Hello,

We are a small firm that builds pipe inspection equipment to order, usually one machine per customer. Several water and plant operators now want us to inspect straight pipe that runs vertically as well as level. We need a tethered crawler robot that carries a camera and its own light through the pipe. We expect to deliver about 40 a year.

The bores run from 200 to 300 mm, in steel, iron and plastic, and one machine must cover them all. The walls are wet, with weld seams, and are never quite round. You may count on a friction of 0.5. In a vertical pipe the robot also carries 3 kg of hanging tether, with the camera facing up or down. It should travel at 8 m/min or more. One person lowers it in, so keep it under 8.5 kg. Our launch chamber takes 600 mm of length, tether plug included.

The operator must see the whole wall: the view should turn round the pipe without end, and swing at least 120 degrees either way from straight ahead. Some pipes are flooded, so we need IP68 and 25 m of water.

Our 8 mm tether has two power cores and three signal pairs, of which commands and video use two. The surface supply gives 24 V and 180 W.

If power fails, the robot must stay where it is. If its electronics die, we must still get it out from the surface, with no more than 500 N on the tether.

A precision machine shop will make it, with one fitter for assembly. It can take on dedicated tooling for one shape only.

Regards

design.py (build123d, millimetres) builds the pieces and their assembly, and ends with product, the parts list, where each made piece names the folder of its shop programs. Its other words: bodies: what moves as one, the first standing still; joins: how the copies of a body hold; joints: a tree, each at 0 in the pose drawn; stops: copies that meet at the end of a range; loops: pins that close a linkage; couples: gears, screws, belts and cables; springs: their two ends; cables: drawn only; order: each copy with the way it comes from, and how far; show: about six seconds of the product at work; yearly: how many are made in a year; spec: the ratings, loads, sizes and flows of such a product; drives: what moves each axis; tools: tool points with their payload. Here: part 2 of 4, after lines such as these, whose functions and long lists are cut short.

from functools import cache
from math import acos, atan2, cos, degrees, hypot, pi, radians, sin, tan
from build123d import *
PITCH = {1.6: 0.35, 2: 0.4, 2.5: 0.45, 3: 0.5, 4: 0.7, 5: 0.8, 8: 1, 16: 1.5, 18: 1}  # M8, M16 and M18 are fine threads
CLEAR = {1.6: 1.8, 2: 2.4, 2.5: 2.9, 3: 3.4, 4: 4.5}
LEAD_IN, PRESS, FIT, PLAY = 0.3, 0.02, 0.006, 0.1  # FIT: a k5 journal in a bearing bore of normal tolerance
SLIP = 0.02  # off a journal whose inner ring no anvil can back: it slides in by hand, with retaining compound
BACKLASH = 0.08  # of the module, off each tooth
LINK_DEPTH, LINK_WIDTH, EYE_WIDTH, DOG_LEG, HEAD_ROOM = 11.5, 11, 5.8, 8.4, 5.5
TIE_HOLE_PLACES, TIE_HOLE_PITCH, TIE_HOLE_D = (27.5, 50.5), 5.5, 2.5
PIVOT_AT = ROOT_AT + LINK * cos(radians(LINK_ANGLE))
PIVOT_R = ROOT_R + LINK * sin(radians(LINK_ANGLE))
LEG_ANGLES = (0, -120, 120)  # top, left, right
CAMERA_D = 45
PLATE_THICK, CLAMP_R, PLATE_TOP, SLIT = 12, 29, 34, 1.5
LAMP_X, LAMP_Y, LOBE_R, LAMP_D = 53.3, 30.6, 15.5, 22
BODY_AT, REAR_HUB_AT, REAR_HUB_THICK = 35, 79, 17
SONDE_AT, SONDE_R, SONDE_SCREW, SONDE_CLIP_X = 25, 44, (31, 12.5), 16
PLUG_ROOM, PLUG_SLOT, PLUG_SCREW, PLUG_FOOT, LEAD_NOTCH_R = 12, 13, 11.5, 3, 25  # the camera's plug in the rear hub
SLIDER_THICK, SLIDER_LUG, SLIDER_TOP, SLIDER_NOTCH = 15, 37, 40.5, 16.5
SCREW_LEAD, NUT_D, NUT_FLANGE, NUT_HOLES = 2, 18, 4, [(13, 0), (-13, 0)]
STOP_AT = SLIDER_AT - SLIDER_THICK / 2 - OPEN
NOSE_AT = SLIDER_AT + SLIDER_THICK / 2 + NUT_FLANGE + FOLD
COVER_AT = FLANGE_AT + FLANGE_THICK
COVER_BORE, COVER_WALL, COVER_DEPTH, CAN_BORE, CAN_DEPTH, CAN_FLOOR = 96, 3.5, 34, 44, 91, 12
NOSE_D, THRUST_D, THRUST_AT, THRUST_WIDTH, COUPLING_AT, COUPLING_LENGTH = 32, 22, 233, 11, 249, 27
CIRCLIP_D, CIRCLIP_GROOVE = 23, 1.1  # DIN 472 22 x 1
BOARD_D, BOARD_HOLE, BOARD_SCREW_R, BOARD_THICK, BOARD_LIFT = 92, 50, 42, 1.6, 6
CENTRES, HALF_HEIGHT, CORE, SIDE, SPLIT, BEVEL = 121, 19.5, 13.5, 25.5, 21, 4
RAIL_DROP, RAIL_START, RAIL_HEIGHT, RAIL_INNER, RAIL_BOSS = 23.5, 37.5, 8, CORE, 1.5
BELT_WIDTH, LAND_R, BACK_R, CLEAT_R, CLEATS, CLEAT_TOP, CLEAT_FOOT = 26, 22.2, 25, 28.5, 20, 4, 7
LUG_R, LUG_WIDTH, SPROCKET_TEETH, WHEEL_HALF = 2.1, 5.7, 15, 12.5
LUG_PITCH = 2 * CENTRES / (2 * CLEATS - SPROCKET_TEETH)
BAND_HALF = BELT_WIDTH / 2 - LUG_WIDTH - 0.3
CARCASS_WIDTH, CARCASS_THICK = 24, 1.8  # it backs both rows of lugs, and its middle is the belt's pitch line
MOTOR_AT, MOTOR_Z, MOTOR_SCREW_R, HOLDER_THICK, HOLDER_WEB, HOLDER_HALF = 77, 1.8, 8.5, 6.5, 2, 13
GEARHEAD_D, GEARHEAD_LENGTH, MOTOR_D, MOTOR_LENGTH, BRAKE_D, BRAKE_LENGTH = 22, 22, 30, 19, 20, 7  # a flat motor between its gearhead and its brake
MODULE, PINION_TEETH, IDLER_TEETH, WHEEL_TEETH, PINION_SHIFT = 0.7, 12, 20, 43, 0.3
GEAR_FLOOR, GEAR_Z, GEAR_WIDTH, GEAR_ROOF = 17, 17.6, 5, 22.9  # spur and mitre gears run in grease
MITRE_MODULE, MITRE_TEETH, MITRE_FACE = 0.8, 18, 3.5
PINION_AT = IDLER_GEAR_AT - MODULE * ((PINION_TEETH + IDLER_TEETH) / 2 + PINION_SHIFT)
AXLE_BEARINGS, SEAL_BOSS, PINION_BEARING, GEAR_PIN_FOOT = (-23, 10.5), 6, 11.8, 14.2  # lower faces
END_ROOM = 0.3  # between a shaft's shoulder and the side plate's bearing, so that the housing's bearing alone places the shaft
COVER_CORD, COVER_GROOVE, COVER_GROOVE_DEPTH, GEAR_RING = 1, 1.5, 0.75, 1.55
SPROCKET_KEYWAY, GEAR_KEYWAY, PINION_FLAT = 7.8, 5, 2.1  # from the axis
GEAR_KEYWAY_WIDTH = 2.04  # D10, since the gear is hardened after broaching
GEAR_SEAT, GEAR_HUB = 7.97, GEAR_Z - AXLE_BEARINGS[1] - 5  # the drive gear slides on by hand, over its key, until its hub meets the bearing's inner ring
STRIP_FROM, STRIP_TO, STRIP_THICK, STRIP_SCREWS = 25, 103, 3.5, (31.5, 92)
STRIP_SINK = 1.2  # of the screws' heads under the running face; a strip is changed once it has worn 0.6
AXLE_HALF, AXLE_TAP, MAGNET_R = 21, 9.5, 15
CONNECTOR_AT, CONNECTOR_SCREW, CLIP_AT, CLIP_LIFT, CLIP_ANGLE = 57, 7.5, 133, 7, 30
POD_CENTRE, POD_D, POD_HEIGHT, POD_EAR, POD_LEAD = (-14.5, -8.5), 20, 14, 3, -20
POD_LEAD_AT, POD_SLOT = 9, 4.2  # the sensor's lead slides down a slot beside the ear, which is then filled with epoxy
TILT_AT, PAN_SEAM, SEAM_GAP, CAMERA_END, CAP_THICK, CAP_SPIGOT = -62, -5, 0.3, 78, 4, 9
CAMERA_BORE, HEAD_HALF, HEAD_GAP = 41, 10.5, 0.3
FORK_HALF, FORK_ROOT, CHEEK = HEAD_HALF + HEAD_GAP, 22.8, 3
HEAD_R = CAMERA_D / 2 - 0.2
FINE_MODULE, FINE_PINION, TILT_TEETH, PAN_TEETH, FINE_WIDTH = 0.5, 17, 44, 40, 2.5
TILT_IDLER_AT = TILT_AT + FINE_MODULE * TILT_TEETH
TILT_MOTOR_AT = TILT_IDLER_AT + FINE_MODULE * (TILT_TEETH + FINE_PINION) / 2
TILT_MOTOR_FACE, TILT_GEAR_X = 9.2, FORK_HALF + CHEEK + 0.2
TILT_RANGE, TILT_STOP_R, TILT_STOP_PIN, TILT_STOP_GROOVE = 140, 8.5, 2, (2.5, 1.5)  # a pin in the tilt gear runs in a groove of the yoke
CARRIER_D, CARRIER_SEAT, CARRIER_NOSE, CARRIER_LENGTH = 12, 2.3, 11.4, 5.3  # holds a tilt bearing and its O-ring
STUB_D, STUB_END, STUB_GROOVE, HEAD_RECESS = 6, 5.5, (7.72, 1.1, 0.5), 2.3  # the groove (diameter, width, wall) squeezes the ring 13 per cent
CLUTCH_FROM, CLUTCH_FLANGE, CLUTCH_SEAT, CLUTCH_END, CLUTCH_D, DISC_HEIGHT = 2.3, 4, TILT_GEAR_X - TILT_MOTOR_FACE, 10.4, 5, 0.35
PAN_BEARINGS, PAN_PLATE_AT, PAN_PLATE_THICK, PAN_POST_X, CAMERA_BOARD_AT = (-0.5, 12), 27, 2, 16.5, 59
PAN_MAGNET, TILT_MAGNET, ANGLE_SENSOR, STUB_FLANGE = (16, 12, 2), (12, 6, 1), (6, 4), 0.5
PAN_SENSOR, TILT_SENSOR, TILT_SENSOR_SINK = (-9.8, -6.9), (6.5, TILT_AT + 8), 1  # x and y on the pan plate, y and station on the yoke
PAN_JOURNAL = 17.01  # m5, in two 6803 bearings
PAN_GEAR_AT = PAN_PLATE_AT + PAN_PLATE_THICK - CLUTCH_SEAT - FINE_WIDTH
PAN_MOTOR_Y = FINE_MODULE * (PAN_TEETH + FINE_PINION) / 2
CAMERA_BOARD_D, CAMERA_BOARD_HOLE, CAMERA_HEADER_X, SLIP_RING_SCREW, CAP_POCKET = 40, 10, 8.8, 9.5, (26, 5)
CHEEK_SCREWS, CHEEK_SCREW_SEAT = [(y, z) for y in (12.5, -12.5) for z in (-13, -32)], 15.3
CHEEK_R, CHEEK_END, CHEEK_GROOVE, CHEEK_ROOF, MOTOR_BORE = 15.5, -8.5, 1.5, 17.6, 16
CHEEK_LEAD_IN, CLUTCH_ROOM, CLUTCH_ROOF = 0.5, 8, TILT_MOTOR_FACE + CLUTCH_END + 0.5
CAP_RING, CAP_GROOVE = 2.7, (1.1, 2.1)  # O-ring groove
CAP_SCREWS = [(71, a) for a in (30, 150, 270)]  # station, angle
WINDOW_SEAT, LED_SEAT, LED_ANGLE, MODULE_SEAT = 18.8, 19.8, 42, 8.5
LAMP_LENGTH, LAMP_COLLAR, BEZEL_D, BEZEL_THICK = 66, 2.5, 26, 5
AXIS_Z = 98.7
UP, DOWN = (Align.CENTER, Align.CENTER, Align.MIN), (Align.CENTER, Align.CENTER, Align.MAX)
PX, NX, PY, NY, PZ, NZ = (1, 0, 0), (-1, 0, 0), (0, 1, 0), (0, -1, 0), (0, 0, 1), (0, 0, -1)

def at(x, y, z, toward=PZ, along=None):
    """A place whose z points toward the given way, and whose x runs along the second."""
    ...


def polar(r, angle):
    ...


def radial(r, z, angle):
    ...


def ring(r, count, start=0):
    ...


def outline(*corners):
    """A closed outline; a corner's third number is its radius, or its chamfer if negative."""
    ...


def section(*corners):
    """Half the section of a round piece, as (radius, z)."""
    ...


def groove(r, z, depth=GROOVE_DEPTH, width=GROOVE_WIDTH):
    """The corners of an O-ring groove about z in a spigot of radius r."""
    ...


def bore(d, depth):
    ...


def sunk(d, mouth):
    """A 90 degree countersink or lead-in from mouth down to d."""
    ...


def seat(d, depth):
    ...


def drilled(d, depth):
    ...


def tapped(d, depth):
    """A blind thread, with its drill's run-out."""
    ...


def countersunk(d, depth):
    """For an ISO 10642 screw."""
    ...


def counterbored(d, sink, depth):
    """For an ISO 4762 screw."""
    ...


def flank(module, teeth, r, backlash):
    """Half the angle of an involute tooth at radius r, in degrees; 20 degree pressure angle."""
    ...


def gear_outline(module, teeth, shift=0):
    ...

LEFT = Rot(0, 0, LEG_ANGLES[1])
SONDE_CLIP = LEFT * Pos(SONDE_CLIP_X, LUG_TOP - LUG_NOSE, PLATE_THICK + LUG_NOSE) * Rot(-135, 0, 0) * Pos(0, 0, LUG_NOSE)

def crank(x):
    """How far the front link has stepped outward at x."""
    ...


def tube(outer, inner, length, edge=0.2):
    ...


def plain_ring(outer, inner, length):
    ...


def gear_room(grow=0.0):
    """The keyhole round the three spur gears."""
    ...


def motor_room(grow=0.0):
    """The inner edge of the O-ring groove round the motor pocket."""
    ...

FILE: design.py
@cache
def make_idler_wheel():
    """The carcass runs on its band; its shoulders back the lugs, and so the belt's edges."""
    low = LAND_R - LUG_R - 0.05
    half = [(7, WHEEL_HALF - 5), (8, WHEEL_HALF - 5), (8, WHEEL_HALF, -LEAD_IN), (low, WHEEL_HALF, -0.5), (low, BAND_HALF), (LAND_R, BAND_HALF, -0.5)]
    with BuildPart() as wheel:
        revolve(section(*half, *[(c[0], -c[1], *c[2:]) for c in half[::-1]]), Axis.Z)
        with Locations([at(x, y, -WHEEL_HALF, NZ) for x, y in ring(MAGNET_R, 4, 45)]):  # for the odometer's magnets
            bore(5.1, 3.1)
    return wheel.part


KEY_PLACES = {4: (-3.5, 10, 3.5), 2: (GEAR_Z + 1.5, 6, 2.8)}  # width: middle, length, floor of the keyway


@cache
def make_drive_axle():
    (first, second), end, r, journal = AXLE_BEARINGS, GEAR_Z + GEAR_WIDTH, 6 + PRESS / 2, 4 + FIT / 2
    slip_journal, shoulder = 4 - SLIP / 2, first + 5 + END_ROOM
    with BuildPart() as axle:
        revolve(section((0, first), (slip_journal, first, -LEAD_IN), (slip_journal, shoulder), (5, shoulder, -0.4), (5, -WHEEL_HALF), (r, -WHEEL_HALF, -LEAD_IN), (r, SEAL_BOSS - 0.5, -LEAD_IN), (5, SEAL_BOSS - 0.5),
                        (5, second, -0.4), (journal, second), (journal, second + 4.5), (GEAR_SEAT / 2, second + 5), (GEAR_SEAT / 2, end, -0.2), (0, end)), Axis.Z)
        for width, (middle, length, floor) in KEY_PLACES.items():
            with BuildSketch(Plane.YZ.offset(floor)):
                with Locations((0, middle)):
                    SlotOverall(length, width, rotation=90)
            extrude(amount=4, mode=Mode.SUBTRACT)
    return axle.part


@cache
def make_idler_axle():
    with BuildPart() as axle:
        revolve(section((0, -AXLE_HALF), (3.99, -AXLE_HALF, -LEAD_IN), (3.99, 5 - WHEEL_HALF), (5, 5 - WHEEL_HALF), (5, WHEEL_HALF - 5), (3.99, WHEEL_HALF - 5), (3.99, AXLE_HALF, -LEAD_IN), (0, AXLE_HALF)), Axis.Z)
        with Locations(at(0, 0, -AXLE_HALF, NZ)):
            tapped(4, AXLE_TAP)
    return axle.part


@cache
def make_pinion_shaft():
    with BuildPart() as shaft:
        extrude(Plane.XY.offset(GEAR_Z) * gear_outline(MODULE, PINION_TEETH, PINION_SHIFT), GEAR_WIDTH)
        revolve(section((0, -CORE - 4), (2 - SLIP / 2, -CORE - 4, -LEAD_IN), (2 - SLIP / 2, END_ROOM - CORE), (2.5 + FIT / 2, END_ROOM - CORE, -0.2),
                        (2.5 + FIT / 2, PINION_BEARING + 5), (3.4, PINION_BEARING + 5), (3.4, GEAR_Z), (0, GEAR_Z)), Axis.Z)
        with Locations((PINION_FLAT + 1, 0, MOTOR_Z - 4.5)):  # the flat that drives the mitre gear
            Box(2, 5, CORE, align=DOWN, mode=Mode.SUBTRACT)
    return shaft.part


def spur_gear(module, teeth, width, d):
    with BuildPart() as gear:
        extrude(gear_outline(module, teeth), width)
        with Locations((0, 0, width)):
            seat(d, width)
    return gear.part


@cache
def make_idler_gear():
    return spur_gear(MODULE, IDLER_TEETH, GEAR_WIDTH + 0.5, 5.5)


@cache
def make_drive_gear():
    with BuildPart() as gear:
        extrude(gear_outline(MODULE, WHEEL_TEETH), GEAR_WIDTH)
        revolve(section((0, 1), (0, -GEAR_HUB), (4.9, -GEAR_HUB), (4.9, 0.4 - GEAR_HUB), (6, 0.4 - GEAR_HUB), (6, 0, 0.6), (8, 0), (8, 1)), Axis.Z)  # its land touches the inner ring only
        with Locations(at(0, 0, -GEAR_HUB, NZ)):
            seat(8, GEAR_HUB + GEAR_WIDTH)
        Box(GEAR_KEYWAY, GEAR_KEYWAY_WIDTH, 2 * GEAR_WIDTH, align=(Align.MIN, Align.CENTER, Align.CENTER), mode=Mode.SUBTRACT)  # keyway, DIN 6885
    return gear.part


def along_belt(s, r):
    """The place r outside the wheels' centres, s along the belt from the top of the idler; y points outward."""
    wrap = LUG_PITCH * SPROCKET_TEETH / 2
    if s > CENTRES + wrap:
        return Pos(CENTRES, 0) * Rot(0, 0, 180) * along_belt(s - CENTRES - wrap, r)
    return Pos(min(s, CENTRES), 0) * Rot(0, 0, -180 * max(s - CENTRES, 0) / wrap) * Pos(0, r)


def belt_band():
    """The outer face of the belt, with its cleats, filled in."""
    with BuildSketch() as sketch:
        with Locations((CENTRES / 2, 0)):
            SlotCenterToCenter(CENTRES, 2 * BACK_R)
        with Locations([along_belt(2 * k * LUG_PITCH, BACK_R - 0.5) for k in range(CLEATS)]):
            Polygon((-CLEAT_FOOT / 2, 0), (CLEAT_FOOT / 2, 0), (CLEAT_TOP / 2, CLEAT_R - BACK_R + 0.5), (-CLEAT_TOP / 2, CLEAT_R - BACK_R + 0.5), align=None)
    return sketch.sketch


def lug_row(shift):
    """A row of drive lugs, shifted by a part of their pitch."""
    with BuildSketch() as sketch:
        with Locations([along_belt((k + shift) * LUG_PITCH, LAND_R) for k in range(2 * CLEATS)]):
            Circle(LUG_R)
    return sketch.sketch


def belt_room():
    """All that the belt encloses. Its two rows of lugs are staggered, so that each can be drawn from the mould."""
    with BuildPart() as room:
        with BuildSketch():
            with Locations((CENTRES / 2, 0)):
                SlotCenterToCenter(CENTRES, 2 * LAND_R)
        extrude(amount=BELT_WIDTH / 2, both=True)
        for z, shift in ((BELT_WIDTH / 2 - LUG_WIDTH, 0), (-BELT_WIDTH / 2, 0.5)):
            extrude(Plane.XY.offset(z) * lug_row(shift), LUG_WIDTH, mode=Mode.SUBTRACT)
    return room.part


@cache
def make_belt_carcass():
    with BuildPart() as carcass:
        with BuildSketch():
            with Locations((CENTRES / 2, 0)):
                SlotCenterToCenter(CENTRES, 2 * (LAND_R + CARCASS_THICK))
                SlotCenterToCenter(CENTRES, 2 * LAND_R, mode=Mode.SUBTRACT)
        extrude(amount=CARCASS_WIDTH / 2, both=True)
    return carcass.part


@cache
def make_belt():
    with BuildPart() as belt:
        extrude(belt_band(), BELT_WIDTH / 2, both=True)
        add(belt_room(), mode=Mode.SUBTRACT)
        add(make_belt_carcass(), mode=Mode.SUBTRACT)
    return belt.part


def strip_outline():
    return outline(*[(x, y, 3) for x, y in ((STRIP_FROM, -BAND_HALF), (STRIP_TO, -BAND_HALF), (STRIP_TO, BAND_HALF), (STRIP_FROM, BAND_HALF))])


@cache
def make_slide_strip():
    with BuildPart() as strip:
        extrude(strip_outline(), STRIP_THICK)
        with Locations([(x, 0, STRIP_THICK) for x in STRIP_SCREWS]):
            bore(CLEAR[2.5], STRIP_THICK)
            sunk(CLEAR[2.5], 2.24 * 2.5 + 2 * STRIP_SINK)
    return strip.part


@cache
def make_odometer_pod():
    reach, angle = hypot(*POD_CENTRE), degrees(atan2(-POD_CENTRE[1], -POD_CENTRE[0]))
    with BuildPart() as pod:
        revolve(section((0, 0), (POD_D / 2, 0), (POD_D / 2, -POD_HEIGHT, -0.8), (0, -POD_HEIGHT)), Axis.Z)
        with BuildSketch():  # ear for the idler axle's screw
            with Locations(polar(reach / 2, angle)):
                SlotCenterToCenter(reach, 10, rotation=angle)
        extrude(amount=-POD_EAR)
        bore(16, POD_HEIGHT - 2)
        with Locations(polar(reach, angle)):
            bore(CLEAR[4], POD_EAR)
        with BuildSketch():
            with Locations(polar(POD_D / 2, POD_LEAD)):
                Rectangle(POD_D / 2, POD_SLOT, rotation=POD_LEAD)
        extrude(amount=-POD_LEAD_AT - POD_SLOT / 2, mode=Mode.SUBTRACT)
    return pod.part


# ================================================================ camera and lamps


@cache
def make_camera_tube():
    r, (front, rear), end = CAMERA_D / 2, PAN_BEARINGS, CAMERA_END - CAP_THICK
    with BuildPart() as tube_:
        revolve(section((14, PAN_SEAM, -LEAD_IN), (r, PAN_SEAM, -LEAD_IN), (r, end, -LEAD_IN), (CAMERA_BORE / 2, end, -0.5), (CAMERA_BORE / 2, rear + 5), (13, rear + 5, -LEAD_IN), (13, rear), (11.8, rear),
                        (11.8, front + 5), (13, front + 5), (13, PAN_SEAM + 4, -LEAD_IN), (14, PAN_SEAM + 4)), Axis.Z)
        with Locations([(x, 0, rear + 5) for x in (PAN_POST_X, -PAN_POST_X)]):
            tapped(2.5, 7)
        with Locations([radial(r, z, a) for z, a in CAP_SCREWS]):
            countersunk(2, 3)
    return tube_.part


@cache
def make_camera_cap():
    r, face = (CAMERA_BORE - PLAY) / 2, CAMERA_END - CAP_THICK
    with BuildPart() as cap:
        revolve(section((0, face - CAP_SPIGOT), (r, face - CAP_SPIGOT, -0.5), *groove(r, face - CAP_SPIGOT + CAP_RING, *CAP_GROOVE), (r, face), (CAMERA_D / 2, face), (CAMERA_D / 2, CAMERA_END, -0.8), (0, CAMERA_END)), Axis.Z)
        with Locations(at(0, 0, face - CAP_SPIGOT, NZ)):
            bore(*CAP_POCKET)  # room for the plugs on the board, and a turn of lead
            bore(8, CAP_THICK + CAP_SPIGOT)
        with Locations([radial(r, z, a) for z, a in CAP_SCREWS]):
            tapped(2, 4.8)
    return cap.part


def cheek_outline(grow=0.0):
    """The boss on each side of the yoke, as (y, station)."""
    r, end = CHEEK_R + grow, CHEEK_END + grow
    with BuildSketch() as sketch:
        add(outline((-r, TILT_AT), (r, TILT_AT), (r, end, 5 + grow), (-r, end, 5 + grow)))
        with Locations((0, TILT_AT)):
            Circle(r)
    return sketch.sketch


@cache
def make_cheek_cover():
    r, back = CAMERA_D / 2, PAN_SEAM - SEAM_GAP
    with BuildPart() as cover:
        with BuildSketch(Plane.XZ):
            with BuildLine():
                Polyline((0, TILT_AT - r), (0, back), (r, back), (r, TILT_AT))
                CenterArc((0, TILT_AT), r, 0, -90)
            make_face()
        revolve(axis=Axis.Z)
        split(bisect_by=Plane.YZ.offset(FORK_HALF + PLAY / 2))  # it seats on the boss, where its screws are
        extrude(Plane.YZ.offset(FORK_HALF) * cheek_outline(PLAY / 2), CHEEK, mode=Mode.SUBTRACT)
        chamfer(cover.faces().filter_by(Plane.YZ).sort_by(Axis.X)[0].inner_wires()[0].edges(), CHEEK_LEAD_IN)  # for the O-ring
        with BuildSketch(Plane.YZ.offset(FORK_HALF)):  # room for the tilt gears on one side, and for the wires on the other
            with Locations((0, (TILT_AT + TILT_IDLER_AT) / 2)):
                SlotCenterToCenter(TILT_IDLER_AT - TILT_AT, FINE_MODULE * (TILT_TEETH + 2) + 0.8, rotation=90)
            with Locations((0, TILT_MOTOR_AT)):
                Circle(MOTOR_BORE / 2)
        extrude(amount=CHEEK_ROOF - FORK_HALF, mode=Mode.SUBTRACT)
        with Locations(at(CHEEK_ROOF, 0, TILT_MOTOR_AT, NX)):
            bore(CLUTCH_ROOM, CLUTCH_ROOF - CHEEK_ROOF)
        with Locations([at(r, y, z, PX) for y, z in CHEEK_SCREWS]):
            counterbored(2, r - CHEEK_SCREW_SEAT, r)
    return cover.part


def tilt_stop_path():
    """The middle of the stop pin's groove, as (y, station)."""
    half = TILT_RANGE - degrees((TILT_STOP_GROOVE[0] - TILT_STOP_PIN) / 2 / TILT_STOP_R)
    return Edge.make_circle(TILT_STOP_R, start_angle=270 - half, end_angle=270 + half).moved(Pos(0, TILT_AT))


@cache
def make_camera_yoke():
    r, back, (front, rear), end = CAMERA_D / 2, PAN_SEAM - SEAM_GAP, PAN_BEARINGS, PAN_GEAR_AT + FINE_WIDTH
    wall, root, journal = FORK_HALF + CHEEK, TILT_AT + FORK_ROOT, PAN_JOURNAL / 2
    spigot, tip = (PAN_MAGNET[1] - PLAY / 2) / 2, end + PAN_MAGNET[2]
    with BuildPart() as yoke:
        revolve(section((0, root), (r, root), (r, back), (0, back)), Axis.Z)
        Box(2 * FORK_HALF, 2 * CAMERA_D, 4 * CAMERA_D, mode=Mode.INTERSECT)
        for side in (1, -1):
            extrude(Plane.YZ.offset(side * FORK_HALF) * cheek_outline(), side * CHEEK)
            extrude(Plane.YZ.offset(side * (FORK_HALF + CHEEK / 2)) * (cheek_outline(1) - cheek_outline(-COVER_GROOVE_DEPTH)), CHEEK_GROOVE / 2, both=True, mode=Mode.SUBTRACT)
        revolve(section((0, back), (10, back), (10, front, -LEAD_IN), (journal, front), (journal, rear + 4.8, -LEAD_IN), (7 + PRESS, rear + 4.8), (7 + PRESS, end, -LEAD_IN),
                        (spigot, end), (spigot, tip, -LEAD_IN), (0, tip)), Axis.Z)
        with Locations((0, 0, tip)):
            drilled(8, tip - TILT_MOTOR_AT - 3)
        with Locations(at(-wall, *TILT_SENSOR, NX)):
            bore(ANGLE_SENSOR[0] + PLAY, TILT_SENSOR_SINK)
        with Locations(at(-wall, 0, TILT_MOTOR_AT, NX)):
            bore(MOTOR_BORE, wall + TILT_MOTOR_FACE)
        with Locations([at(side * wall, 0, TILT_AT, (side, 0, 0)) for side in (1, -1)]):
            seat(CARRIER_D, CARRIER_SEAT)
            bore(CARRIER_NOSE + PLAY, CHEEK)
        with BuildSketch(Plane.YZ.offset(wall)):
            SlotArc(tilt_stop_path(), TILT_STOP_GROOVE[0])
        extrude(amount=-TILT_STOP_GROOVE[1], mode=Mode.SUBTRACT)
        with Locations(at(wall, 0, TILT_IDLER_AT, PX)):
            bore(3, CHEEK - 0.5)
        with Locations(at(wall, 0, TILT_MOTOR_AT, PX)):
            bore(13, wall - TILT_MOTOR_FACE - PAN_PLATE_THICK)
            bore(4.2, wall - TILT_MOTOR_FACE)
        with Locations([at(wall, y, TILT_MOTOR_AT, PX) for y in (4.5, -4.5)]):
            bore(CLEAR[1.6], wall - TILT_MOTOR_FACE)
        with Locations([at(side * wall, y, z, (side, 0, 0)) for y, z in CHEEK_SCREWS for side in (1, -1)]):
            tapped(2, 5.2)
    return yoke.part


@cache
def make_camera_head():
    """About its tilt axis z; it looks along +x."""
    with BuildPart() as head:
        Sphere(HEAD_R)
        Cylinder(CAMERA_D, 2 * HEAD_HALF, mode=Mode.INTERSECT)
        with Locations(at(0, 0, HEAD_HALF), at(0, 0, -HEAD_HALF, NZ)):  # for the seal carriers and the stub axles
            bore(CARRIER_D, HEAD_RECESS)
            with Locations((0, 0, -HEAD_RECESS)):
                seat(STUB_END, HEAD_HALF - HEAD_RECESS)
        with Locations(radial(HEAD_R + 1, 0, 0)):
            bore(15.25, HEAD_R + 1 - WINDOW_SEAT)
            bore(12.1, HEAD_R + 1 - MODULE_SEAT)
            bore(4, HEAD_R + 1)
        with Locations([radial(HEAD_R + 1, 0, a) for a in (LED_ANGLE, -LED_ANGLE)]):
            bore(9.1, HEAD_R + 1 - LED_SEAT)
            bore(7.1, HEAD_R + 1 - LED_SEAT + 4.5)
            bore(2, HEAD_R + 1)
    return head.part


def stub(back):
    """The corners of a stub axle, from the outer face of its bearing inward: the journal for bearing and O-ring, then the thinner end that is pressed into the head."""
    journal, end = (STUB_D - SLIP) / 2, (STUB_END + PRESS) / 2
    return [(3.7, back), (3.7, 0), (journal, 0), (journal, LEAD_IN - CARRIER_LENGTH), (end, -LEAD_IN - CARRIER_LENGTH), (end, -10, -LEAD_IN)]


@cache
def make_seal_carrier():
    """From the yoke's outer wall inward: the bearing's seat, room for its inner ring, and the groove of the O-ring in which the stub turns."""
    (d, width, wall), r, lip = STUB_GROOVE, (CARRIER_D - PRESS) / 2, (STUB_D + PLAY) / 2
    with BuildPart() as carrier:
        revolve(section((5, 0, -LEAD_IN), (r, 0), (r, -CARRIER_SEAT), (CARRIER_NOSE / 2, -CARRIER_SEAT), (CARRIER_NOSE / 2, -CARRIER_LENGTH, -LEAD_IN), (lip, -CARRIER_LENGTH),
                        *groove(lip, wall + width / 2 - CARRIER_LENGTH, lip - d / 2, width), (lip, -CHEEK - 0.2), (4.2, -CHEEK - 0.2), (4.2, -CHEEK), (5, -CHEEK)), Axis.Z)
    return carrier.part


@cache
def make_tilt_gear():
    lift = TILT_GEAR_X - FORK_HALF - CHEEK
    with BuildPart() as gear:
        extrude(Plane.XY.offset(lift) * gear_outline(FINE_MODULE, TILT_TEETH), FINE_WIDTH)
        revolve(section((0, lift), *stub(lift), (0, -10)), Axis.Z)
        with Locations((-TILT_STOP_R, 0, lift + FINE_WIDTH)):
            bore(TILT_STOP_PIN, FINE_WIDTH)
    return gear.part


@cache
def make_hollow_stub():
    spigot, tip = (TILT_MAGNET[1] - PLAY / 2) / 2, STUB_FLANGE + TILT_MAGNET[2]
    with BuildPart() as axle:
        revolve(section((2, tip, -0.2), (spigot, tip, -0.2), (spigot, STUB_FLANGE), *stub(STUB_FLANGE), (2, -10)), Axis.Z)
    return axle.part


@cache
def make_tilt_idler():
    return spur_gear(FINE_MODULE, TILT_TEETH, FINE_WIDTH, 3.03)


@cache
def make_camera_pinion():
    return spur_gear(FINE_MODULE, FINE_PINION, FINE_WIDTH, CLUTCH_D)


CLUTCH_STUD, CLUTCH_RELIEF = CLUTCH_SEAT + FINE_WIDTH - 0.3, 0.9
MICRO_SHAFT, MICRO_FLAT, MICRO_REACH, D_PLAY = 3, 1, 5.5, 0.06  # the hub slides onto the motor's D shaft by hand, as far as the shaft's end


@cache
def make_clutch_hub():
    r = (CLUTCH_D - PLAY / 2) / 2
    with BuildPart() as hub:
        revolve(section((0, CLUTCH_FROM), (r, CLUTCH_FROM), (r, CLUTCH_FLANGE), (3.5, CLUTCH_FLANGE), (3.5, CLUTCH_SEAT), (r, CLUTCH_SEAT), (r, CLUTCH_STUD, -0.2), (1.15, CLUTCH_STUD),
                        (1.15, CLUTCH_STUD + CLUTCH_RELIEF), (1.5, CLUTCH_STUD + CLUTCH_RELIEF), (1.5, CLUTCH_END, -LEAD_IN), (0, CLUTCH_END)), Axis.Z)
        with BuildSketch(Plane.XY.offset(CLUTCH_FROM)) as socket:
            Circle((MICRO_SHAFT + D_PLAY) / 2)
            with Locations((MICRO_FLAT + D_PLAY / 2, 0)):
                Rectangle(MICRO_SHAFT, 2 * MICRO_SHAFT, align=(Align.MIN, Align.CENTER), mode=Mode.SUBTRACT)
            fillet(socket.vertices().group_by(Axis.X)[-1], 0.55)
        extrude(amount=MICRO_REACH - CLUTCH_FROM, mode=Mode.SUBTRACT)
    return hub.part


@cache
def make_pan_gear():
    hub = PAN_GEAR_AT - PAN_BEARINGS[1] - 5
    with BuildPart() as gear:
        extrude(gear_outline(FINE_MODULE, PAN_TEETH), FINE_WIDTH)
        Cylinder(9.2, hub, align=DOWN)
        with Locations(at(0, 0, -hub, NZ)):
            seat(14, hub + FINE_WIDTH)
    return gear.part


@cache
def make_pan_plate():
    with BuildPart() as plate:
        Cylinder(CAMERA_BORE / 2 - 0.3, PAN_PLATE_THICK, align=UP)
        Hole(4.5)
        with Locations((0, PAN_MOTOR_Y)):
            Hole(2.1)
        with Locations((4.5, PAN_MOTOR_Y), (-4.5, PAN_MOTOR_Y)):
            Hole(CLEAR[1.6] / 2)
        with Locations((PAN_POST_X, 0), (-PAN_POST_X, 0)):
            Hole(CLEAR[2.5] / 2)
        with Locations((SLIP_RING_SCREW, 0), (-SLIP_RING_SCREW, 0)):
            Hole(1)
        with Locations(PAN_SENSOR):
            Hole((ANGLE_SENSOR[0] + PLAY) / 2)
    return plate.part


@cache
def make_camera_board():
    with BuildPart() as board:
        Cylinder(CAMERA_BOARD_D / 2, BOARD_THICK, align=UP)
        Hole(CAMERA_BOARD_HOLE / 2)
        with Locations((PAN_POST_X, 0), (-PAN_POST_X, 0)):
            Hole(1.35)
    return board.part


LED_FLOOR, LAMP_NIP, LAMP_RING = 11, 0.2, 1.15  # the body ends short of the plate's face, so that the bezel clamps it and squeezes the O-ring on the body's end
BEZEL_LAND = LAMP_RING - LAMP_NIP  # backs the O-ring against the water, and keeps it off the thread's mouth
BEZEL_THREAD = (BEZEL_LAND + 2, BEZEL_LAND + 7)  # from its relief to its end

@cache
def make_lamp_body():
    r = LAMP_D / 2
    with BuildPart() as body:
        revolve(section((0, LAMP_RING), (r - 0.01, LAMP_RING, -LEAD_IN), (r - 0.01, PLATE_THICK), (BEZEL_D / 2, PLATE_THICK), (BEZEL_D / 2, PLATE_THICK + LAMP_COLLAR, -0.5), (r, PLATE_THICK + LAMP_COLLAR), (r, LAMP_LENGTH - 10),
                        (7, LAMP_LENGTH - 3), (7, LAMP_LENGTH, -LEAD_IN), (0, LAMP_LENGTH)), Axis.Z)
        with Locations(at(0, 0, 0, NZ)):
            bore(18, LED_FLOOR - 2)
            bore(17, LED_FLOOR)
            bore(7, LAMP_LENGTH)
        with Locations((0, 0, LAMP_LENGTH)):
            bore(8, 10)
    return body.part


@cache
def make_lamp_bezel():
    start, end = BEZEL_THREAD
    with BuildPart() as bezel:
        revolve(section((8.05, -BEZEL_THICK), (BEZEL_D / 2, -BEZEL_THICK, 3), (BEZEL_D / 2, 0), (9, 0), (9, BEZEL_LAND), (8.3, BEZEL_LAND), (8.3, start), (9, start), (9, end, -0.6),
                        (7, end), (7, 2.2 - BEZEL_THICK), (8.05, 2.2 - BEZEL_THICK)), Axis.Z)
    return bezel.part


# ================================================================ bought parts

HEADS = {1.6: (3, 1.5), 2: (3.8, 1.5), 2.5: (4.5, 2), 3: (5.5, 2.5), 4: (7, 3), 5: (8.5, 4)}  # ISO 4762: head, key


def hexagon(across, z, height, mode=Mode.ADD):
    extrude(Plane.XY.offset(z) * outline(*ring(across / 2 / cos(radians(30)), 6)), height, mode=mode)


def screw(d, length, head, key, top):
    with BuildPart() as piece:
        revolve(section((0, -length), (d / 2, -length, -0.12 * d), *head, (0, top)), Axis.Z)
        hexagon(key, top, -0.45 * d, Mode.SUBTRACT)
    return piece.part


@cache
def make_cap_screw(d, length):
    head, key = HEADS[d]
    return screw(d, length, [(d / 2, 0), (head / 2, 0), (head / 2, d, -0.09 * d)], key, d)


@cache
def make_button_screw(d, length):
    return screw(d, length, [(d / 2, 0), (0.95 * d, 0), (0.95 * d, 0.08 * d), (0.8 * d, 0.45 * d, 0.5 * d), (0.4 * d, 0.55 * d)], HEADS[d][1] - 0.5, 0.55 * d)


@cache
def make_sunk_screw(d, length):
    return screw(d, length, [(d / 2, -0.62 * d), (1.12 * d, 0)], 0.65 * d, 0)


@cache
def make_set_screw(d, length):
    return screw(d, length, [(d / 2, 0)], d / 2, 0)


SHOULDER_SCREWS = {5: (4, 8, 3, 9, 4, 2.5), 6: (5, 8, 3.9, 10, 4.5, 3)}  # shoulder: thread, its length, neck, head, height, key


@cache
def make_shoulder_screw(d, length):
    thread, reach, neck, head, height, key = SHOULDER_SCREWS[d]
    shoulder = (d - 0.02) / 2  # f9
    return screw(thread, reach, [(thread / 2, -2), (neck / 2, -2), (neck / 2, 0), (shoulder, 0, -0.15), (shoulder, length), (head / 2, length), (head / 2, length + height, -0.4)], key, length + height)


@cache
def make_dowel(d, length):
    with BuildPart() as pin:
        revolve(section((0, 0), (d / 2, 0, -0.1 * d), (d / 2, length, -0.1 * d), (0, length)), Axis.Z)
    return pin.part


@cache
def make_disc(d, thick):
    with BuildPart() as disc:
        Cylinder(d / 2, thick, align=UP)
    return disc.part


@cache
def make_bush(d, outer, length):
    return tube(outer, d + 0.04, length, 0.15)


@cache
def make_inner_ring(d, outer, width):
    return tube(d + 0.325 * (outer - d), d, width, 0.1)


@cache
def make_outer_ring(d, outer, width):
    return tube(outer, d + 0.325 * (outer - d) + 0.4, width, 0.2)


@cache
def make_lip_seal(d, outer, width):
    """Its open side and its lip face the water, at z = 0."""
    r, wall = d / 2, (outer - d) / 8
    with BuildPart() as seal:
        revolve(section((r + wall / 2, width), (outer / 2, width, -0.2), (outer / 2, 0, -0.2), (outer / 2 - wall, 0), (outer / 2 - wall, width - wall * 1.5), (r + 1.6 * wall, width - wall * 1.5), (r + 1.6 * wall, 0.4),
                        (r + wall / 2, 0.4), (r, 1), (r, 1.4), (r + wall / 2, 2)), Axis.Z)
    return seal.part


@cache
def make_o_ring(d, cord):
    with BuildPart() as o_ring:
        Torus((d + cord) / 2, cord / 2)
    return o_ring.part


def laid_o_ring(room):
    """An O-ring as it lies in a groove that isn't round."""
    path = room.face().outer_wire()
    with BuildPart() as o_ring:
        with BuildSketch(Plane(path @ 0, z_dir=path % 0)):
            Circle(COVER_CORD / 2)
        sweep(path=path)
    return o_ring.part


@cache
def make_gear_o_ring():
    return laid_o_ring(gear_room(GEAR_RING))


@cache
def make_cheek_o_ring():
    return laid_o_ring(cheek_outline((PLAY / 2 - COVER_GROOVE_DEPTH) / 2))


@cache
def make_motor_o_ring():
    return laid_o_ring(motor_room(COVER_GROOVE / 2))


@cache
def make_key(width, length):
    with BuildPart() as key:
        with BuildSketch():
            SlotOverall(length, width)
        extrude(amount=width)
        chamfer(key.faces().sort_by(Axis.Z)[0].edges() + key.faces().sort_by(Axis.Z)[-1].edges(), 0.2)
    return key.part


@cache
def make_standoff(d, length, across):
    with BuildPart() as post:
        Cylinder(0.59 * across, length, align=UP)
        chamfer(post.edges().filter_by(GeomType.CIRCLE), 0.08 * across)
        with BuildSketch():
            RegularPolygon(across / 2, 6, major_radius=False, rotation=30)
        extrude(amount=length, mode=Mode.INTERSECT)
        with Locations((0, 0, length)):
            bore(d, min(length - 1.5, 7))
        Cylinder(d / 2 - 0.65 * PITCH[d], 1.5 * PITCH[d], align=DOWN)
        with Locations((0, 0, -1.5 * PITCH[d])):
            Cylinder(d / 2, 6 - 1.5 * PITCH[d], align=DOWN)
        chamfer(post.edges().group_by(Axis.Z)[0], 0.6 * PITCH[d])
    return post.part


@cache
def make_circlip():
    r, lug, back, gap = CIRCLIP_D / 2, 4.2, 2.5, 5.1
    with BuildPart() as clip:
        with BuildSketch():
            Circle(r)
            with Locations((0, -0.2 * back)):
                Circle(r - 0.8 * back, mode=Mode.SUBTRACT)
            with Locations(polar(r - lug / 2, -60), polar(r - lug / 2, -120)):
                Circle(lug / 2 - 0.1)
                Circle(1, mode=Mode.SUBTRACT)  # for the pliers
            Rectangle(gap, CIRCLIP_D, align=(Align.CENTER, Align.MAX), mode=Mode.SUBTRACT)
        extrude(amount=1)
    return clip.part


@cache
def make_thin_nut(d, across, height):
    with BuildPart() as nut:
        hexagon(across, 0, height)
        Hole(d / 2)
    return nut.part


@cache
def make_washer():
    return plain_ring(7, 3.2, 0.5)


@cache
def make_nylon_washer():
    return plain_ring(12, 4.3, 1)


@cache
def make_disc_spring():
    """As it is set, 0.1 lower than free."""
    with BuildPart() as disc:
        revolve(section((3, 0), (3, 0.3), (1.6, DISC_HEIGHT), (1.6, DISC_HEIGHT - 0.3)), Axis.Z)
    return disc.part


def gearmotor(d, gears, length, boss, shaft, screw_d, screws, flat=None):
    """Its face lies on z = 0, and the motor runs down. flat: the diameters of a flat motor and its brake, and the brake's length; these have a lead in place of terminals."""
    tail = [(d / 2 - 0.1, -length, 1), (d / 2 - 0.1, -gears)]
    if flat:
        motor_d, brake_d, brake = flat
        tail = [(brake_d / 2, -length, 1), (brake_d / 2, brake - length), (motor_d / 2, brake - length, 1.5), (motor_d / 2, -gears, 1.5)]
    with BuildPart() as motor:
        revolve(section((0, -length), *tail, (d / 2, -gears), (d / 2, 0, -LEAD_IN), (boss[0] / 2 - 0.02, 0), (boss[0] / 2 - 0.02, boss[1]), (0, boss[1])), Axis.Z)
        with Locations((0, 0, boss[1])):
            bore(shaft + 0.06, boss[1] + 6)
        with Locations(screws):
            bore(screw_d, 2.5 * screw_d)
        if not flat:
            with Locations((d / 4, 0, -length), (-d / 4, 0, -length)):
                Box(0.5, 2, 1.5, align=DOWN)
    return motor.part


def output_shaft(d, inside, length, flat):
    with BuildPart() as shaft:
        revolve(section((0, -inside), (d / 2, -inside), (d / 2, length, -0.2), (0, length)), Axis.Z)
        if flat:
            with Locations((d - 0.5, 0, length)):
                Box(d, d, flat, align=DOWN, mode=Mode.SUBTRACT)
    return shaft.part


TRACK_MOTOR_HOLES, SCREW_MOTOR_HOLES, MICRO_MOTOR_HOLES = ring(MOTOR_SCREW_R - 0.25, 4, 45), ring(13, 4, 45), [(4.5, 0), (-4.5, 0)]
SCREW_MOTOR_LENGTH = 74


@cache
def make_track_motor():
    return gearmotor(GEARHEAD_D, GEARHEAD_LENGTH, GEARHEAD_LENGTH + MOTOR_LENGTH + BRAKE_LENGTH, (10, 1), 4, 2, TRACK_MOTOR_HOLES, (MOTOR_D, BRAKE_D, BRAKE_LENGTH))


@cache
def make_slab(length, width, thick):
    with BuildPart() as slab:
        Box(length, width, thick, align=DOWN)
    return slab.part


@cache
def make_track_motor_shaft():
    return output_shaft(4, 5.8, 6.2, 5)


@cache
def make_screw_motor():
    return gearmotor(32, 30, SCREW_MOTOR_LENGTH, (16, 2), 6, 3, SCREW_MOTOR_HOLES)


@cache
def make_screw_motor_shaft():
    return output_shaft(6, 5.8, 16, 12)


@cache
def make_micro_motor():
    with BuildPart() as motor:
        Box(12, 10, 9, align=DOWN)
        with BuildSketch(Plane.XY.offset(-9)):
            Circle(6)
            Rectangle(13, 10, mode=Mode.INTERSECT)
        extrude(amount=-15)
        Cylinder(2, 0.8, align=UP)
        with Locations((0, 0, 0.8)):
            bore(3.06, 5)
        with Locations(MICRO_MOTOR_HOLES):
            bore(1.6, 2.5)
        with Locations((4, 0, -24), (-4, 0, -24)):
            Box(0.4, 1.8, 2, align=DOWN)  # terminals
    return motor.part


@cache
def make_micro_motor_shaft():
    return output_shaft(MICRO_SHAFT, 4, MICRO_REACH, 4)


def mitre_gear(d, flat, back):
    """About z, with the apex of its pitch cone at the origin and its hub's end at back."""
    r, lean = MITRE_MODULE * MITRE_TEETH / 2, cos(radians(45))
    small, spread = r - MITRE_FACE * lean, MITRE_TEETH / lean
    heights = [h * MITRE_MODULE for h in (-1.25, -0.6, 0, 0.5, 1)]
    tooth = [(side, h) for side in (-1, 1) for h in heights[::-side]]
    points = [polar((r + h * lean) / (r - h * lean), 360 * k / MITRE_TEETH + side * flank(MITRE_MODULE, spread, r / lean + h, BACKLASH * MITRE_MODULE) / lean) for k in range(MITRE_TEETH) for side, h in tooth]
    with BuildPart() as gear:
        for z in (3, 9):
            with BuildSketch(Plane.XY.offset(z)):
                Polygon(*[(x * z, y * z) for x, y in points], align=None)
        loft(ruled=True)
        revolve(section((0, small + 0.7), (small - 0.7, small + 0.7), (small + 0.6, small - 0.6), (r + 0.9, r - 0.9), (r - 1, r + 1), (0, r + 1)), Axis.Z, mode=Mode.INTERSECT)
        hub = 4.5 if back < 10 else 2.8
        revolve(section((0, r), (4.5, r), (4.5, back - 0.3), (hub, back - 0.3), (hub, back), (0, back)), Axis.Z)
        with BuildSketch():
            Circle(d / 2 + 0.02)
            with Locations((flat + 1.01, 0)):
                Rectangle(2, d, mode=Mode.SUBTRACT)
        extrude(amount=back, mode=Mode.SUBTRACT)
    return gear.part


@cache
def make_mitre_pinion():
    return mitre_gear(4, 1.5, PINION_AT - MOTOR_AT - 1.3)


@cache
def make_mitre_wheel():
    return mitre_gear(5, PINION_FLAT, CORE + MOTOR_Z)


@cache
def make_lead_screw():  # its thread is drawn plain
    """Tr10 x 2; z is the station."""
    shoulder, end = STOP_AT + 0.4, COUPLING_AT + 9
    with BuildPart() as lead_screw:
        revolve(section((0, STOP_AT - 6), (3, STOP_AT - 6, -0.5), (3, shoulder), (5, shoulder, -0.4), (5, NOSE_AT + 0.5), (6, NOSE_AT + 0.5, -0.5), (6, THRUST_AT, -0.8), (4, THRUST_AT), (4, COUPLING_AT - 0.3, -0.5),
                        (2.99, COUPLING_AT - 0.3), (2.99, end, -LEAD_IN), (0, end)), Axis.Z)
        with Locations((4.5, 0, end)):
            Box(4, 6, 8.5, align=DOWN, mode=Mode.SUBTRACT)
    return lead_screw.part


@cache
def make_lead_nut():
    with BuildPart() as nut:
        Cylinder(NUT_D / 2 - 0.02, SLIDER_THICK, align=UP)
        with BuildSketch(Plane.XY.offset(SLIDER_THICK)):
            Circle(17.5)
            Rectangle(40, NUT_D + 2, mode=Mode.INTERSECT)
        extrude(amount=NUT_FLANGE)
        Hole(5.05)
        with Locations([(x, y, SLIDER_THICK + NUT_FLANGE) for x, y in NUT_HOLES]):
            countersunk(3, NUT_FLANGE)
    return nut.part


BULKHEAD_FLANGE, TETHER_PLUG_LENGTH = 5, 56


@cache
def make_tether_socket():
    with BuildPart() as socket:
        revolve(section((0, -CAN_FLOOR), (8, -CAN_FLOOR, -0.7), (8, 0), (9, 0), (9, BULKHEAD_FLANGE + 10, -0.6), (0, BULKHEAD_FLANGE + 10)), Axis.Z)
        hexagon(22, 0, BULKHEAD_FLANGE)
        with Locations([(x, y, BULKHEAD_FLANGE + 10) for x, y in ring(5, 9)[1:]]):  # the missing way keys it
            bore(2, 8)
    return socket.part


@cache
def make_tether_plug():
    with BuildPart() as plug:
        revolve(section((9, 0), (12, 0, -0.8), (12, 16, -0.8), (10, 16), (10, 32), (5.5, TETHER_PLUG_LENGTH), (0, TETHER_PLUG_LENGTH), (0, 10.5), (9, 10.5)), Axis.Z)
    return plug.part


SOCKET_FLANGE, PLUG_LENGTH, LAMP_PLUG_LENGTH, ELBOW = 3, 31, 20, (5, 13)


@cache
def make_socket(pins=4):
    with BuildPart() as socket:
        revolve(section((0, -8), (4, -8, -0.5), (4, SOCKET_FLANGE + 5, -0.4), (0, SOCKET_FLANGE + 5)), Axis.Z)
        hexagon(10, 0, SOCKET_FLANGE)
        with BuildSketch(Plane.XY.offset(SOCKET_FLANGE + 5)):
            with Locations(ring(1.75, pins, 180 / pins)):
                Circle(0.5)
            with Locations((3, 0)):
                Rectangle(1, 0.9)  # keyway
        extrude(amount=-4, mode=Mode.SUBTRACT)
    return socket.part


@cache
def make_plug(length=PLUG_LENGTH):
    with BuildPart() as plug:
        revolve(section((4, 0), (5.2, 0, -0.4), (5.2, 7, -0.4), (4.6, 7), (4.6, length - 7), (3.2, length), (0, length), (0, 5.2), (4, 5.2)), Axis.Z)
    return plug.part


@cache
def make_camera_socket():
    """Its four contacts are rings on one pin, so that it mates at any angle as the camera slides home."""
    with BuildPart() as socket:
        revolve(section((0, -8), (4, -8, -0.5), (4, SOCKET_FLANGE), (2, SOCKET_FLANGE), (2, SOCKET_FLANGE + 8.5, -0.8), (0, SOCKET_FLANGE + 8.5)), Axis.Z)
        hexagon(10, 0, SOCKET_FLANGE)
    return socket.part


@cache
def make_elbow_plug():
    """It stands on its foot; the lead leaves along x."""
    (height, reach), mouth = ELBOW, REAR_HUB_AT + PLUG_ROOM - CAMERA_END - SOCKET_FLANGE
    with BuildPart() as plug:
        Cylinder(5.5, mouth, align=UP)
        with BuildSketch():
            with Locations((-PLUG_SCREW / 2, 0)):
                SlotCenterToCenter(PLUG_SCREW, 9)
        extrude(amount=PLUG_FOOT)
        with Locations(at(4, 0, height, PX)):
            Cone(3.4, 3, reach - 4, align=UP)
        with Locations((0, 0, mouth)):
            seat(4, 9)
        with Locations((-PLUG_SCREW, 0, PLUG_FOOT)):
            bore(CLEAR[3], PLUG_FOOT)
    return plug.part


TRACK_PLUG, TRACK_PINS = 19, (-4.8, -1.6, 1.6, 4.8)


@cache
def make_track_socket():
    with BuildPart() as socket:
        with BuildSketch():
            RectangleRounded(2 * CONNECTOR_SCREW + 9, 15, 3)
        extrude(amount=7)
        fillet(socket.edges().group_by(Axis.Z)[-1], 1.5)
        with Locations((CONNECTOR_SCREW, 0, 7), (-CONNECTOR_SCREW, 0, 7)):
            counterbored(3, 3.5, 7)
        with Locations([at(CONNECTOR_SCREW + 4.5, y, 3.5, PX) for y in TRACK_PINS]):
            Cylinder(1, 7, align=UP)
    return socket.part


@cache
def make_track_plug():
    with BuildPart() as plug:
        extrude(Plane.XY.offset(0.2) * outline((0, -7.5), (15, -7.5, 4), (TRACK_PLUG, -3.4), (TRACK_PLUG, 3.4), (15, 7.5, 4), (0, 7.5)), 6.8)
        with Locations([(x, 0, 7) for x in (4, 8, 12)]):  # grip grooves
            Box(1.6, 16, 0.8, align=DOWN, mode=Mode.SUBTRACT)
        with Locations([at(0, y, 3.5, NX) for y in TRACK_PINS]):
            bore(2, 7.2)
    return plug.part


CLIP_REACH, CLIP_THICK, CLIP_LOOP = 10.5, 2.3, 3.7
SMALL_CLIP_REACH, SMALL_CLIP_THICK, SMALL_CLIP_LOOP = 6.5, 1.2, 2.7


def p_clip(d, reach, thick, loop, width, hole):
    """A nylon P-clip about its screw; the lead runs along y at x = -reach."""
    with BuildPart() as clip:
        with BuildSketch(Plane.XZ):
            with Locations((-reach, loop)):
                Circle(loop)
            with Locations((-reach, 0)):
                Rectangle(reach + width / 2, thick, align=(Align.MIN, Align.MIN))
            with Locations((-reach, loop)):
                Circle(d / 2, mode=Mode.SUBTRACT)
        extrude(amount=width / 2, both=True)
        Hole(hole / 2)
        fillet(clip.edges().filter_by(Axis.Z).group_by(Axis.X)[-1], 0.4 * width)
    return clip.part


@cache
def make_clip():
    return p_clip(5, CLIP_REACH, CLIP_THICK, CLIP_LOOP, 10, 4.4)


@cache
def make_small_clip():
    return p_clip(4, SMALL_CLIP_REACH, SMALL_CLIP_THICK, SMALL_CLIP_LOOP, 6, 3.2)


TIE_BAND, TIE_REACH = (1.8, 0.8), 5.7


@cache
def make_cable_tie():
    """Through a link's tie hole, which runs along y, and loosely round a lead at x = TIE_REACH."""
    width, thick = TIE_BAND
    with BuildPart() as tie:
        with BuildSketch():
            corners = [(thick / 2, LINK_DEPTH / 2), (TIE_REACH - 1, LINK_DEPTH / 2, 1.5), (TIE_REACH + 2.9, 2, 3)]
            room = outline(*corners, *[(c[0], -c[1], *c[2:]) for c in corners[::-1]])
            offset(room, thick, mode=Mode.ADD)
            with Locations((1, -LINK_DEPTH / 2)):
                Rectangle(3, 2.8, align=(Align.CENTER, Align.MAX))  # its head
            add(room, mode=Mode.SUBTRACT)
        extrude(amount=width / 2, both=True)
    return tie.part


SONDE_LENGTH = 24


@cache
def make_sonde():
    with BuildPart() as sonde:
        revolve(section((0, -8), (2.5, -8, -0.5), (2.5, 0), (5, 0, -0.5), (5, SONDE_LENGTH, 1.5), (0, SONDE_LENGTH)), Axis.Z)
    return sonde.part


SLIP_RING_LENGTH = 19


@cache
def make_slip_ring():
    with BuildPart() as stator:
        Cylinder(6.2, SLIP_RING_LENGTH, align=UP)
        with BuildSketch():
            SlotCenterToCenter(2 * SLIP_RING_SCREW, 5.5)
        extrude(amount=2)
        with Locations((SLIP_RING_SCREW, 0), (-SLIP_RING_SCREW, 0)):
            Hole(CLEAR[2] / 2)
        with Locations(at(0, 0, 0, NZ)):
            bore(5.1, 12)
    return stator.part


@cache
def make_slip_ring_rotor():
    with BuildPart() as rotor:
        revolve(section((0, -9), (3.98, -9, -0.5), (3.98, -0.3), (2.5, -0.3), (2.5, 11.8), (0, 11.8)), Axis.Z)
    return rotor.part


@cache
def make_ring_magnet(outer, inner, thick):
    return plain_ring(outer, inner, thick)


@cache
def make_camera_module():
    with BuildPart() as module:
        revolve(section((0, 0), (6, 0), (6, 10, -0.5), (4, 10), (3, 9), (0, 9.5)), Axis.Z)
    return module.part


@cache
def make_lamp_led():
    with BuildPart() as led:
        revolve(section((0, 0), (8.2, 0), (8.2, 1.6), (3.5, 1.6), (3.5, 4), (6.7, 12), (6.7, 13.5), (0, 13.5)), Axis.Z)
    return led.part


@cache
def make_bonded_seal():
    return tube(7, 4.5, 1, 0.1)


@cache
def make_clip_spacer():
    return tube(8, 4.3, CLIP_LIFT)


# ================================================================ where each copy stands, and how it gets there

PLACES, BODIES = {}, {"frame": []}
# Every screw, pivot and nut goes in with medium thread locker. "glue" on a shaft or pin is retaining compound; at windows, LEDs and sensors it is epoxy.
# The pivots are only nipped, M4 to 0.6 N m and M5 to 1 N m: their pockets carry the load, not the narrow ledges under their shoulders.
# Bushes, dowels and shaft seals that are "press" grip by their own oversize, and are drawn at their nominal size
JOINS, JOINTS, LOOPS, STOPS, COUPLES, SPRINGS, DRIVES = [], [], [], [], [], [], []
HERE, OVER = Location(), Rot(180, 0, 0)


def point(place, *xyz):
    return [round(v, 3) for v in (place * Pos(*xyz or (0, 0, 0))).position]


def way(place, toward=PZ):
    return [round(v, 6) for v in (place * Pos(*toward)).position - place.position]


class Group:
    """Pieces that are put together on one bench, in order; their places count from its origin."""

    def __init__(self, name, origin, body):
        self.name, self.origin, self.body, self.steps = name, origin, body, []

    def put(self, piece, place, body=None):
        PLACES.setdefault(piece, []).append(self.origin * place)
        copy = f"{piece}-{len(PLACES[piece])}"
        BODIES.setdefault(body or self.body, []).append(copy)
        return copy

    def step(self, copies, toward=PZ, travel=40, **how):
        self.steps.append({"put": copies, **(how or self.steps and {"from": way(self.origin, toward), "travel": travel} or {})})

    def fit_all(self, piece, places, toward=PZ, travel=40, body=None, **joins):
        """Copies that come in side by side, all from the first one's way `toward`."""
        copies = [self.put(piece, place, body) for place in places]
        self.step(copies, way(places[0], toward), travel)
        JOINS.extend([copy, other, how] for copy in copies for how, other in joins.items())
        return copies

    def fit(self, piece, place=HERE, *more, **words):
        return self.fit_all(piece, [place], *more, **words)[0]

    def fit_bearing(self, size, place, toward, housing, inner_body, travel=40):
        """Puts a bearing into its housing, and gives its inner ring."""
        outer, inner = self.put(f"Bearing {size} outer ring", place), self.put(f"Bearing {size} inner ring", place, inner_body)
        self.step([outer, inner], way(place, toward), travel)
        JOINS.append([outer, housing, "glue"])  # a push fit in an H7 seat, with retaining compound
        return inner

    def fit_motor(self, piece, place, shaft_body, turn=0):
        case, shaft = self.put(piece, place), self.put(f"{piece} shaft", place * Rot(0, 0, turn), shaft_body)
        self.step([case, shaft], way(place, NZ))
        return case, shaft

    def take(self, group, toward=PZ, travel=60, **how):
        self.steps.append({"group": group.name, "steps": group.steps})
        self.step(["@" + group.name], toward, travel, **how)


def press(*pairs):
    JOINS.extend([*pair, "press"] for pair in pairs)


def retain(*pairs):
    JOINS.extend([*pair, "glue"] for pair in pairs)


def joint(name, on, moves, place, toward=PZ, kind="hinge", **more):
    JOINTS.append({"name": name, "type": kind, "on": on, "moves": moves, "at": point(place), "axis": way(place, toward), **more})


def follows(name, on, place, driver, ratio, between, toward=PZ, **more):
    """A shaft that is geared to another; the joint and its body share the name."""
    joint(name, on, name, place, toward)
    COUPLES.append({"follows": name, "drive": driver, "ratio": round(ratio, 5), "between": list(between), **more})


ROBOT = Pos(0, 0, AXIS_Z) * at(0, 0, 0, PY, NX)
LEGS = {name: ROBOT * Rot(0, 0, a) * at(0, 0, 0, NX, PZ) for name, a in zip(("top", "left", "right"), LEG_ANGLES)}
NOSES = {name: leg * Pos(PIVOT_AT - RAIL_START, PIVOT_R + RAIL_DROP) for name, leg in LEGS.items()}
UNITS = {name: nose * (OVER if name == "right" else HERE) for name, nose in NOSES.items()}  # both lower units show their gear covers upward
STRUTS_OUT = {f"{name} strut a {stage}": 0 for name in LEGS for stage in ("soft spring", "spring")}  # until the tracks meet the wall, the springs hold the struts at full length
LEAD_SIDES = {"top": -1, "left": -1, "right": 1}
TIED_LINKS = {"top front link b": (-1,), "left front link b": (-1, 1), "right front link a": (-1,)}
LAMPS = [Pos(x, LAMP_Y) for x in (LAMP_X, -LAMP_X)]
TRACK_SOCKET = at(CONNECTOR_AT, 0, -SIDE, NZ, PX)
TRACK_PLUG_PLACE = TRACK_SOCKET * Pos(CONNECTOR_SCREW + 4.5, 0)
CAMERA_PLUG, BULKHEAD_AT = LEFT * at(0, 0, REAR_HUB_AT + PLUG_ROOM, NZ, PY), COVER_AT + CAN_DEPTH + CAN_FLOOR
SMALL_CLIP = SONDE_CLIP * Rot(0, 0, 145)
POD = Pos(*POD_CENTRE, -SIDE)
SONDE = Pos(SONDE_AT, SONDE_R, SONDE_SCREW[1] - 4.5) * OVER


def clip_place(name):
    return NOSES[name].inverse() * UNITS[name] * at(CLIP_AT, 0, -SIDE - CLIP_LIFT, NZ, PX) * Rot(0, 0, CLIP_ANGLE if name == "right" else -CLIP_ANGLE)


def tie_places(side):
    """On a front link: -1 for the ties on its inner face, 1 for those on its outer."""
    return [at(x, 0, crank(x) + (LINK_WIDTH + side * TIE_HOLE_PITCH) / 2, (-side, 0, 0), (0, 0, side)) for x in TIE_HOLE_PLACES]
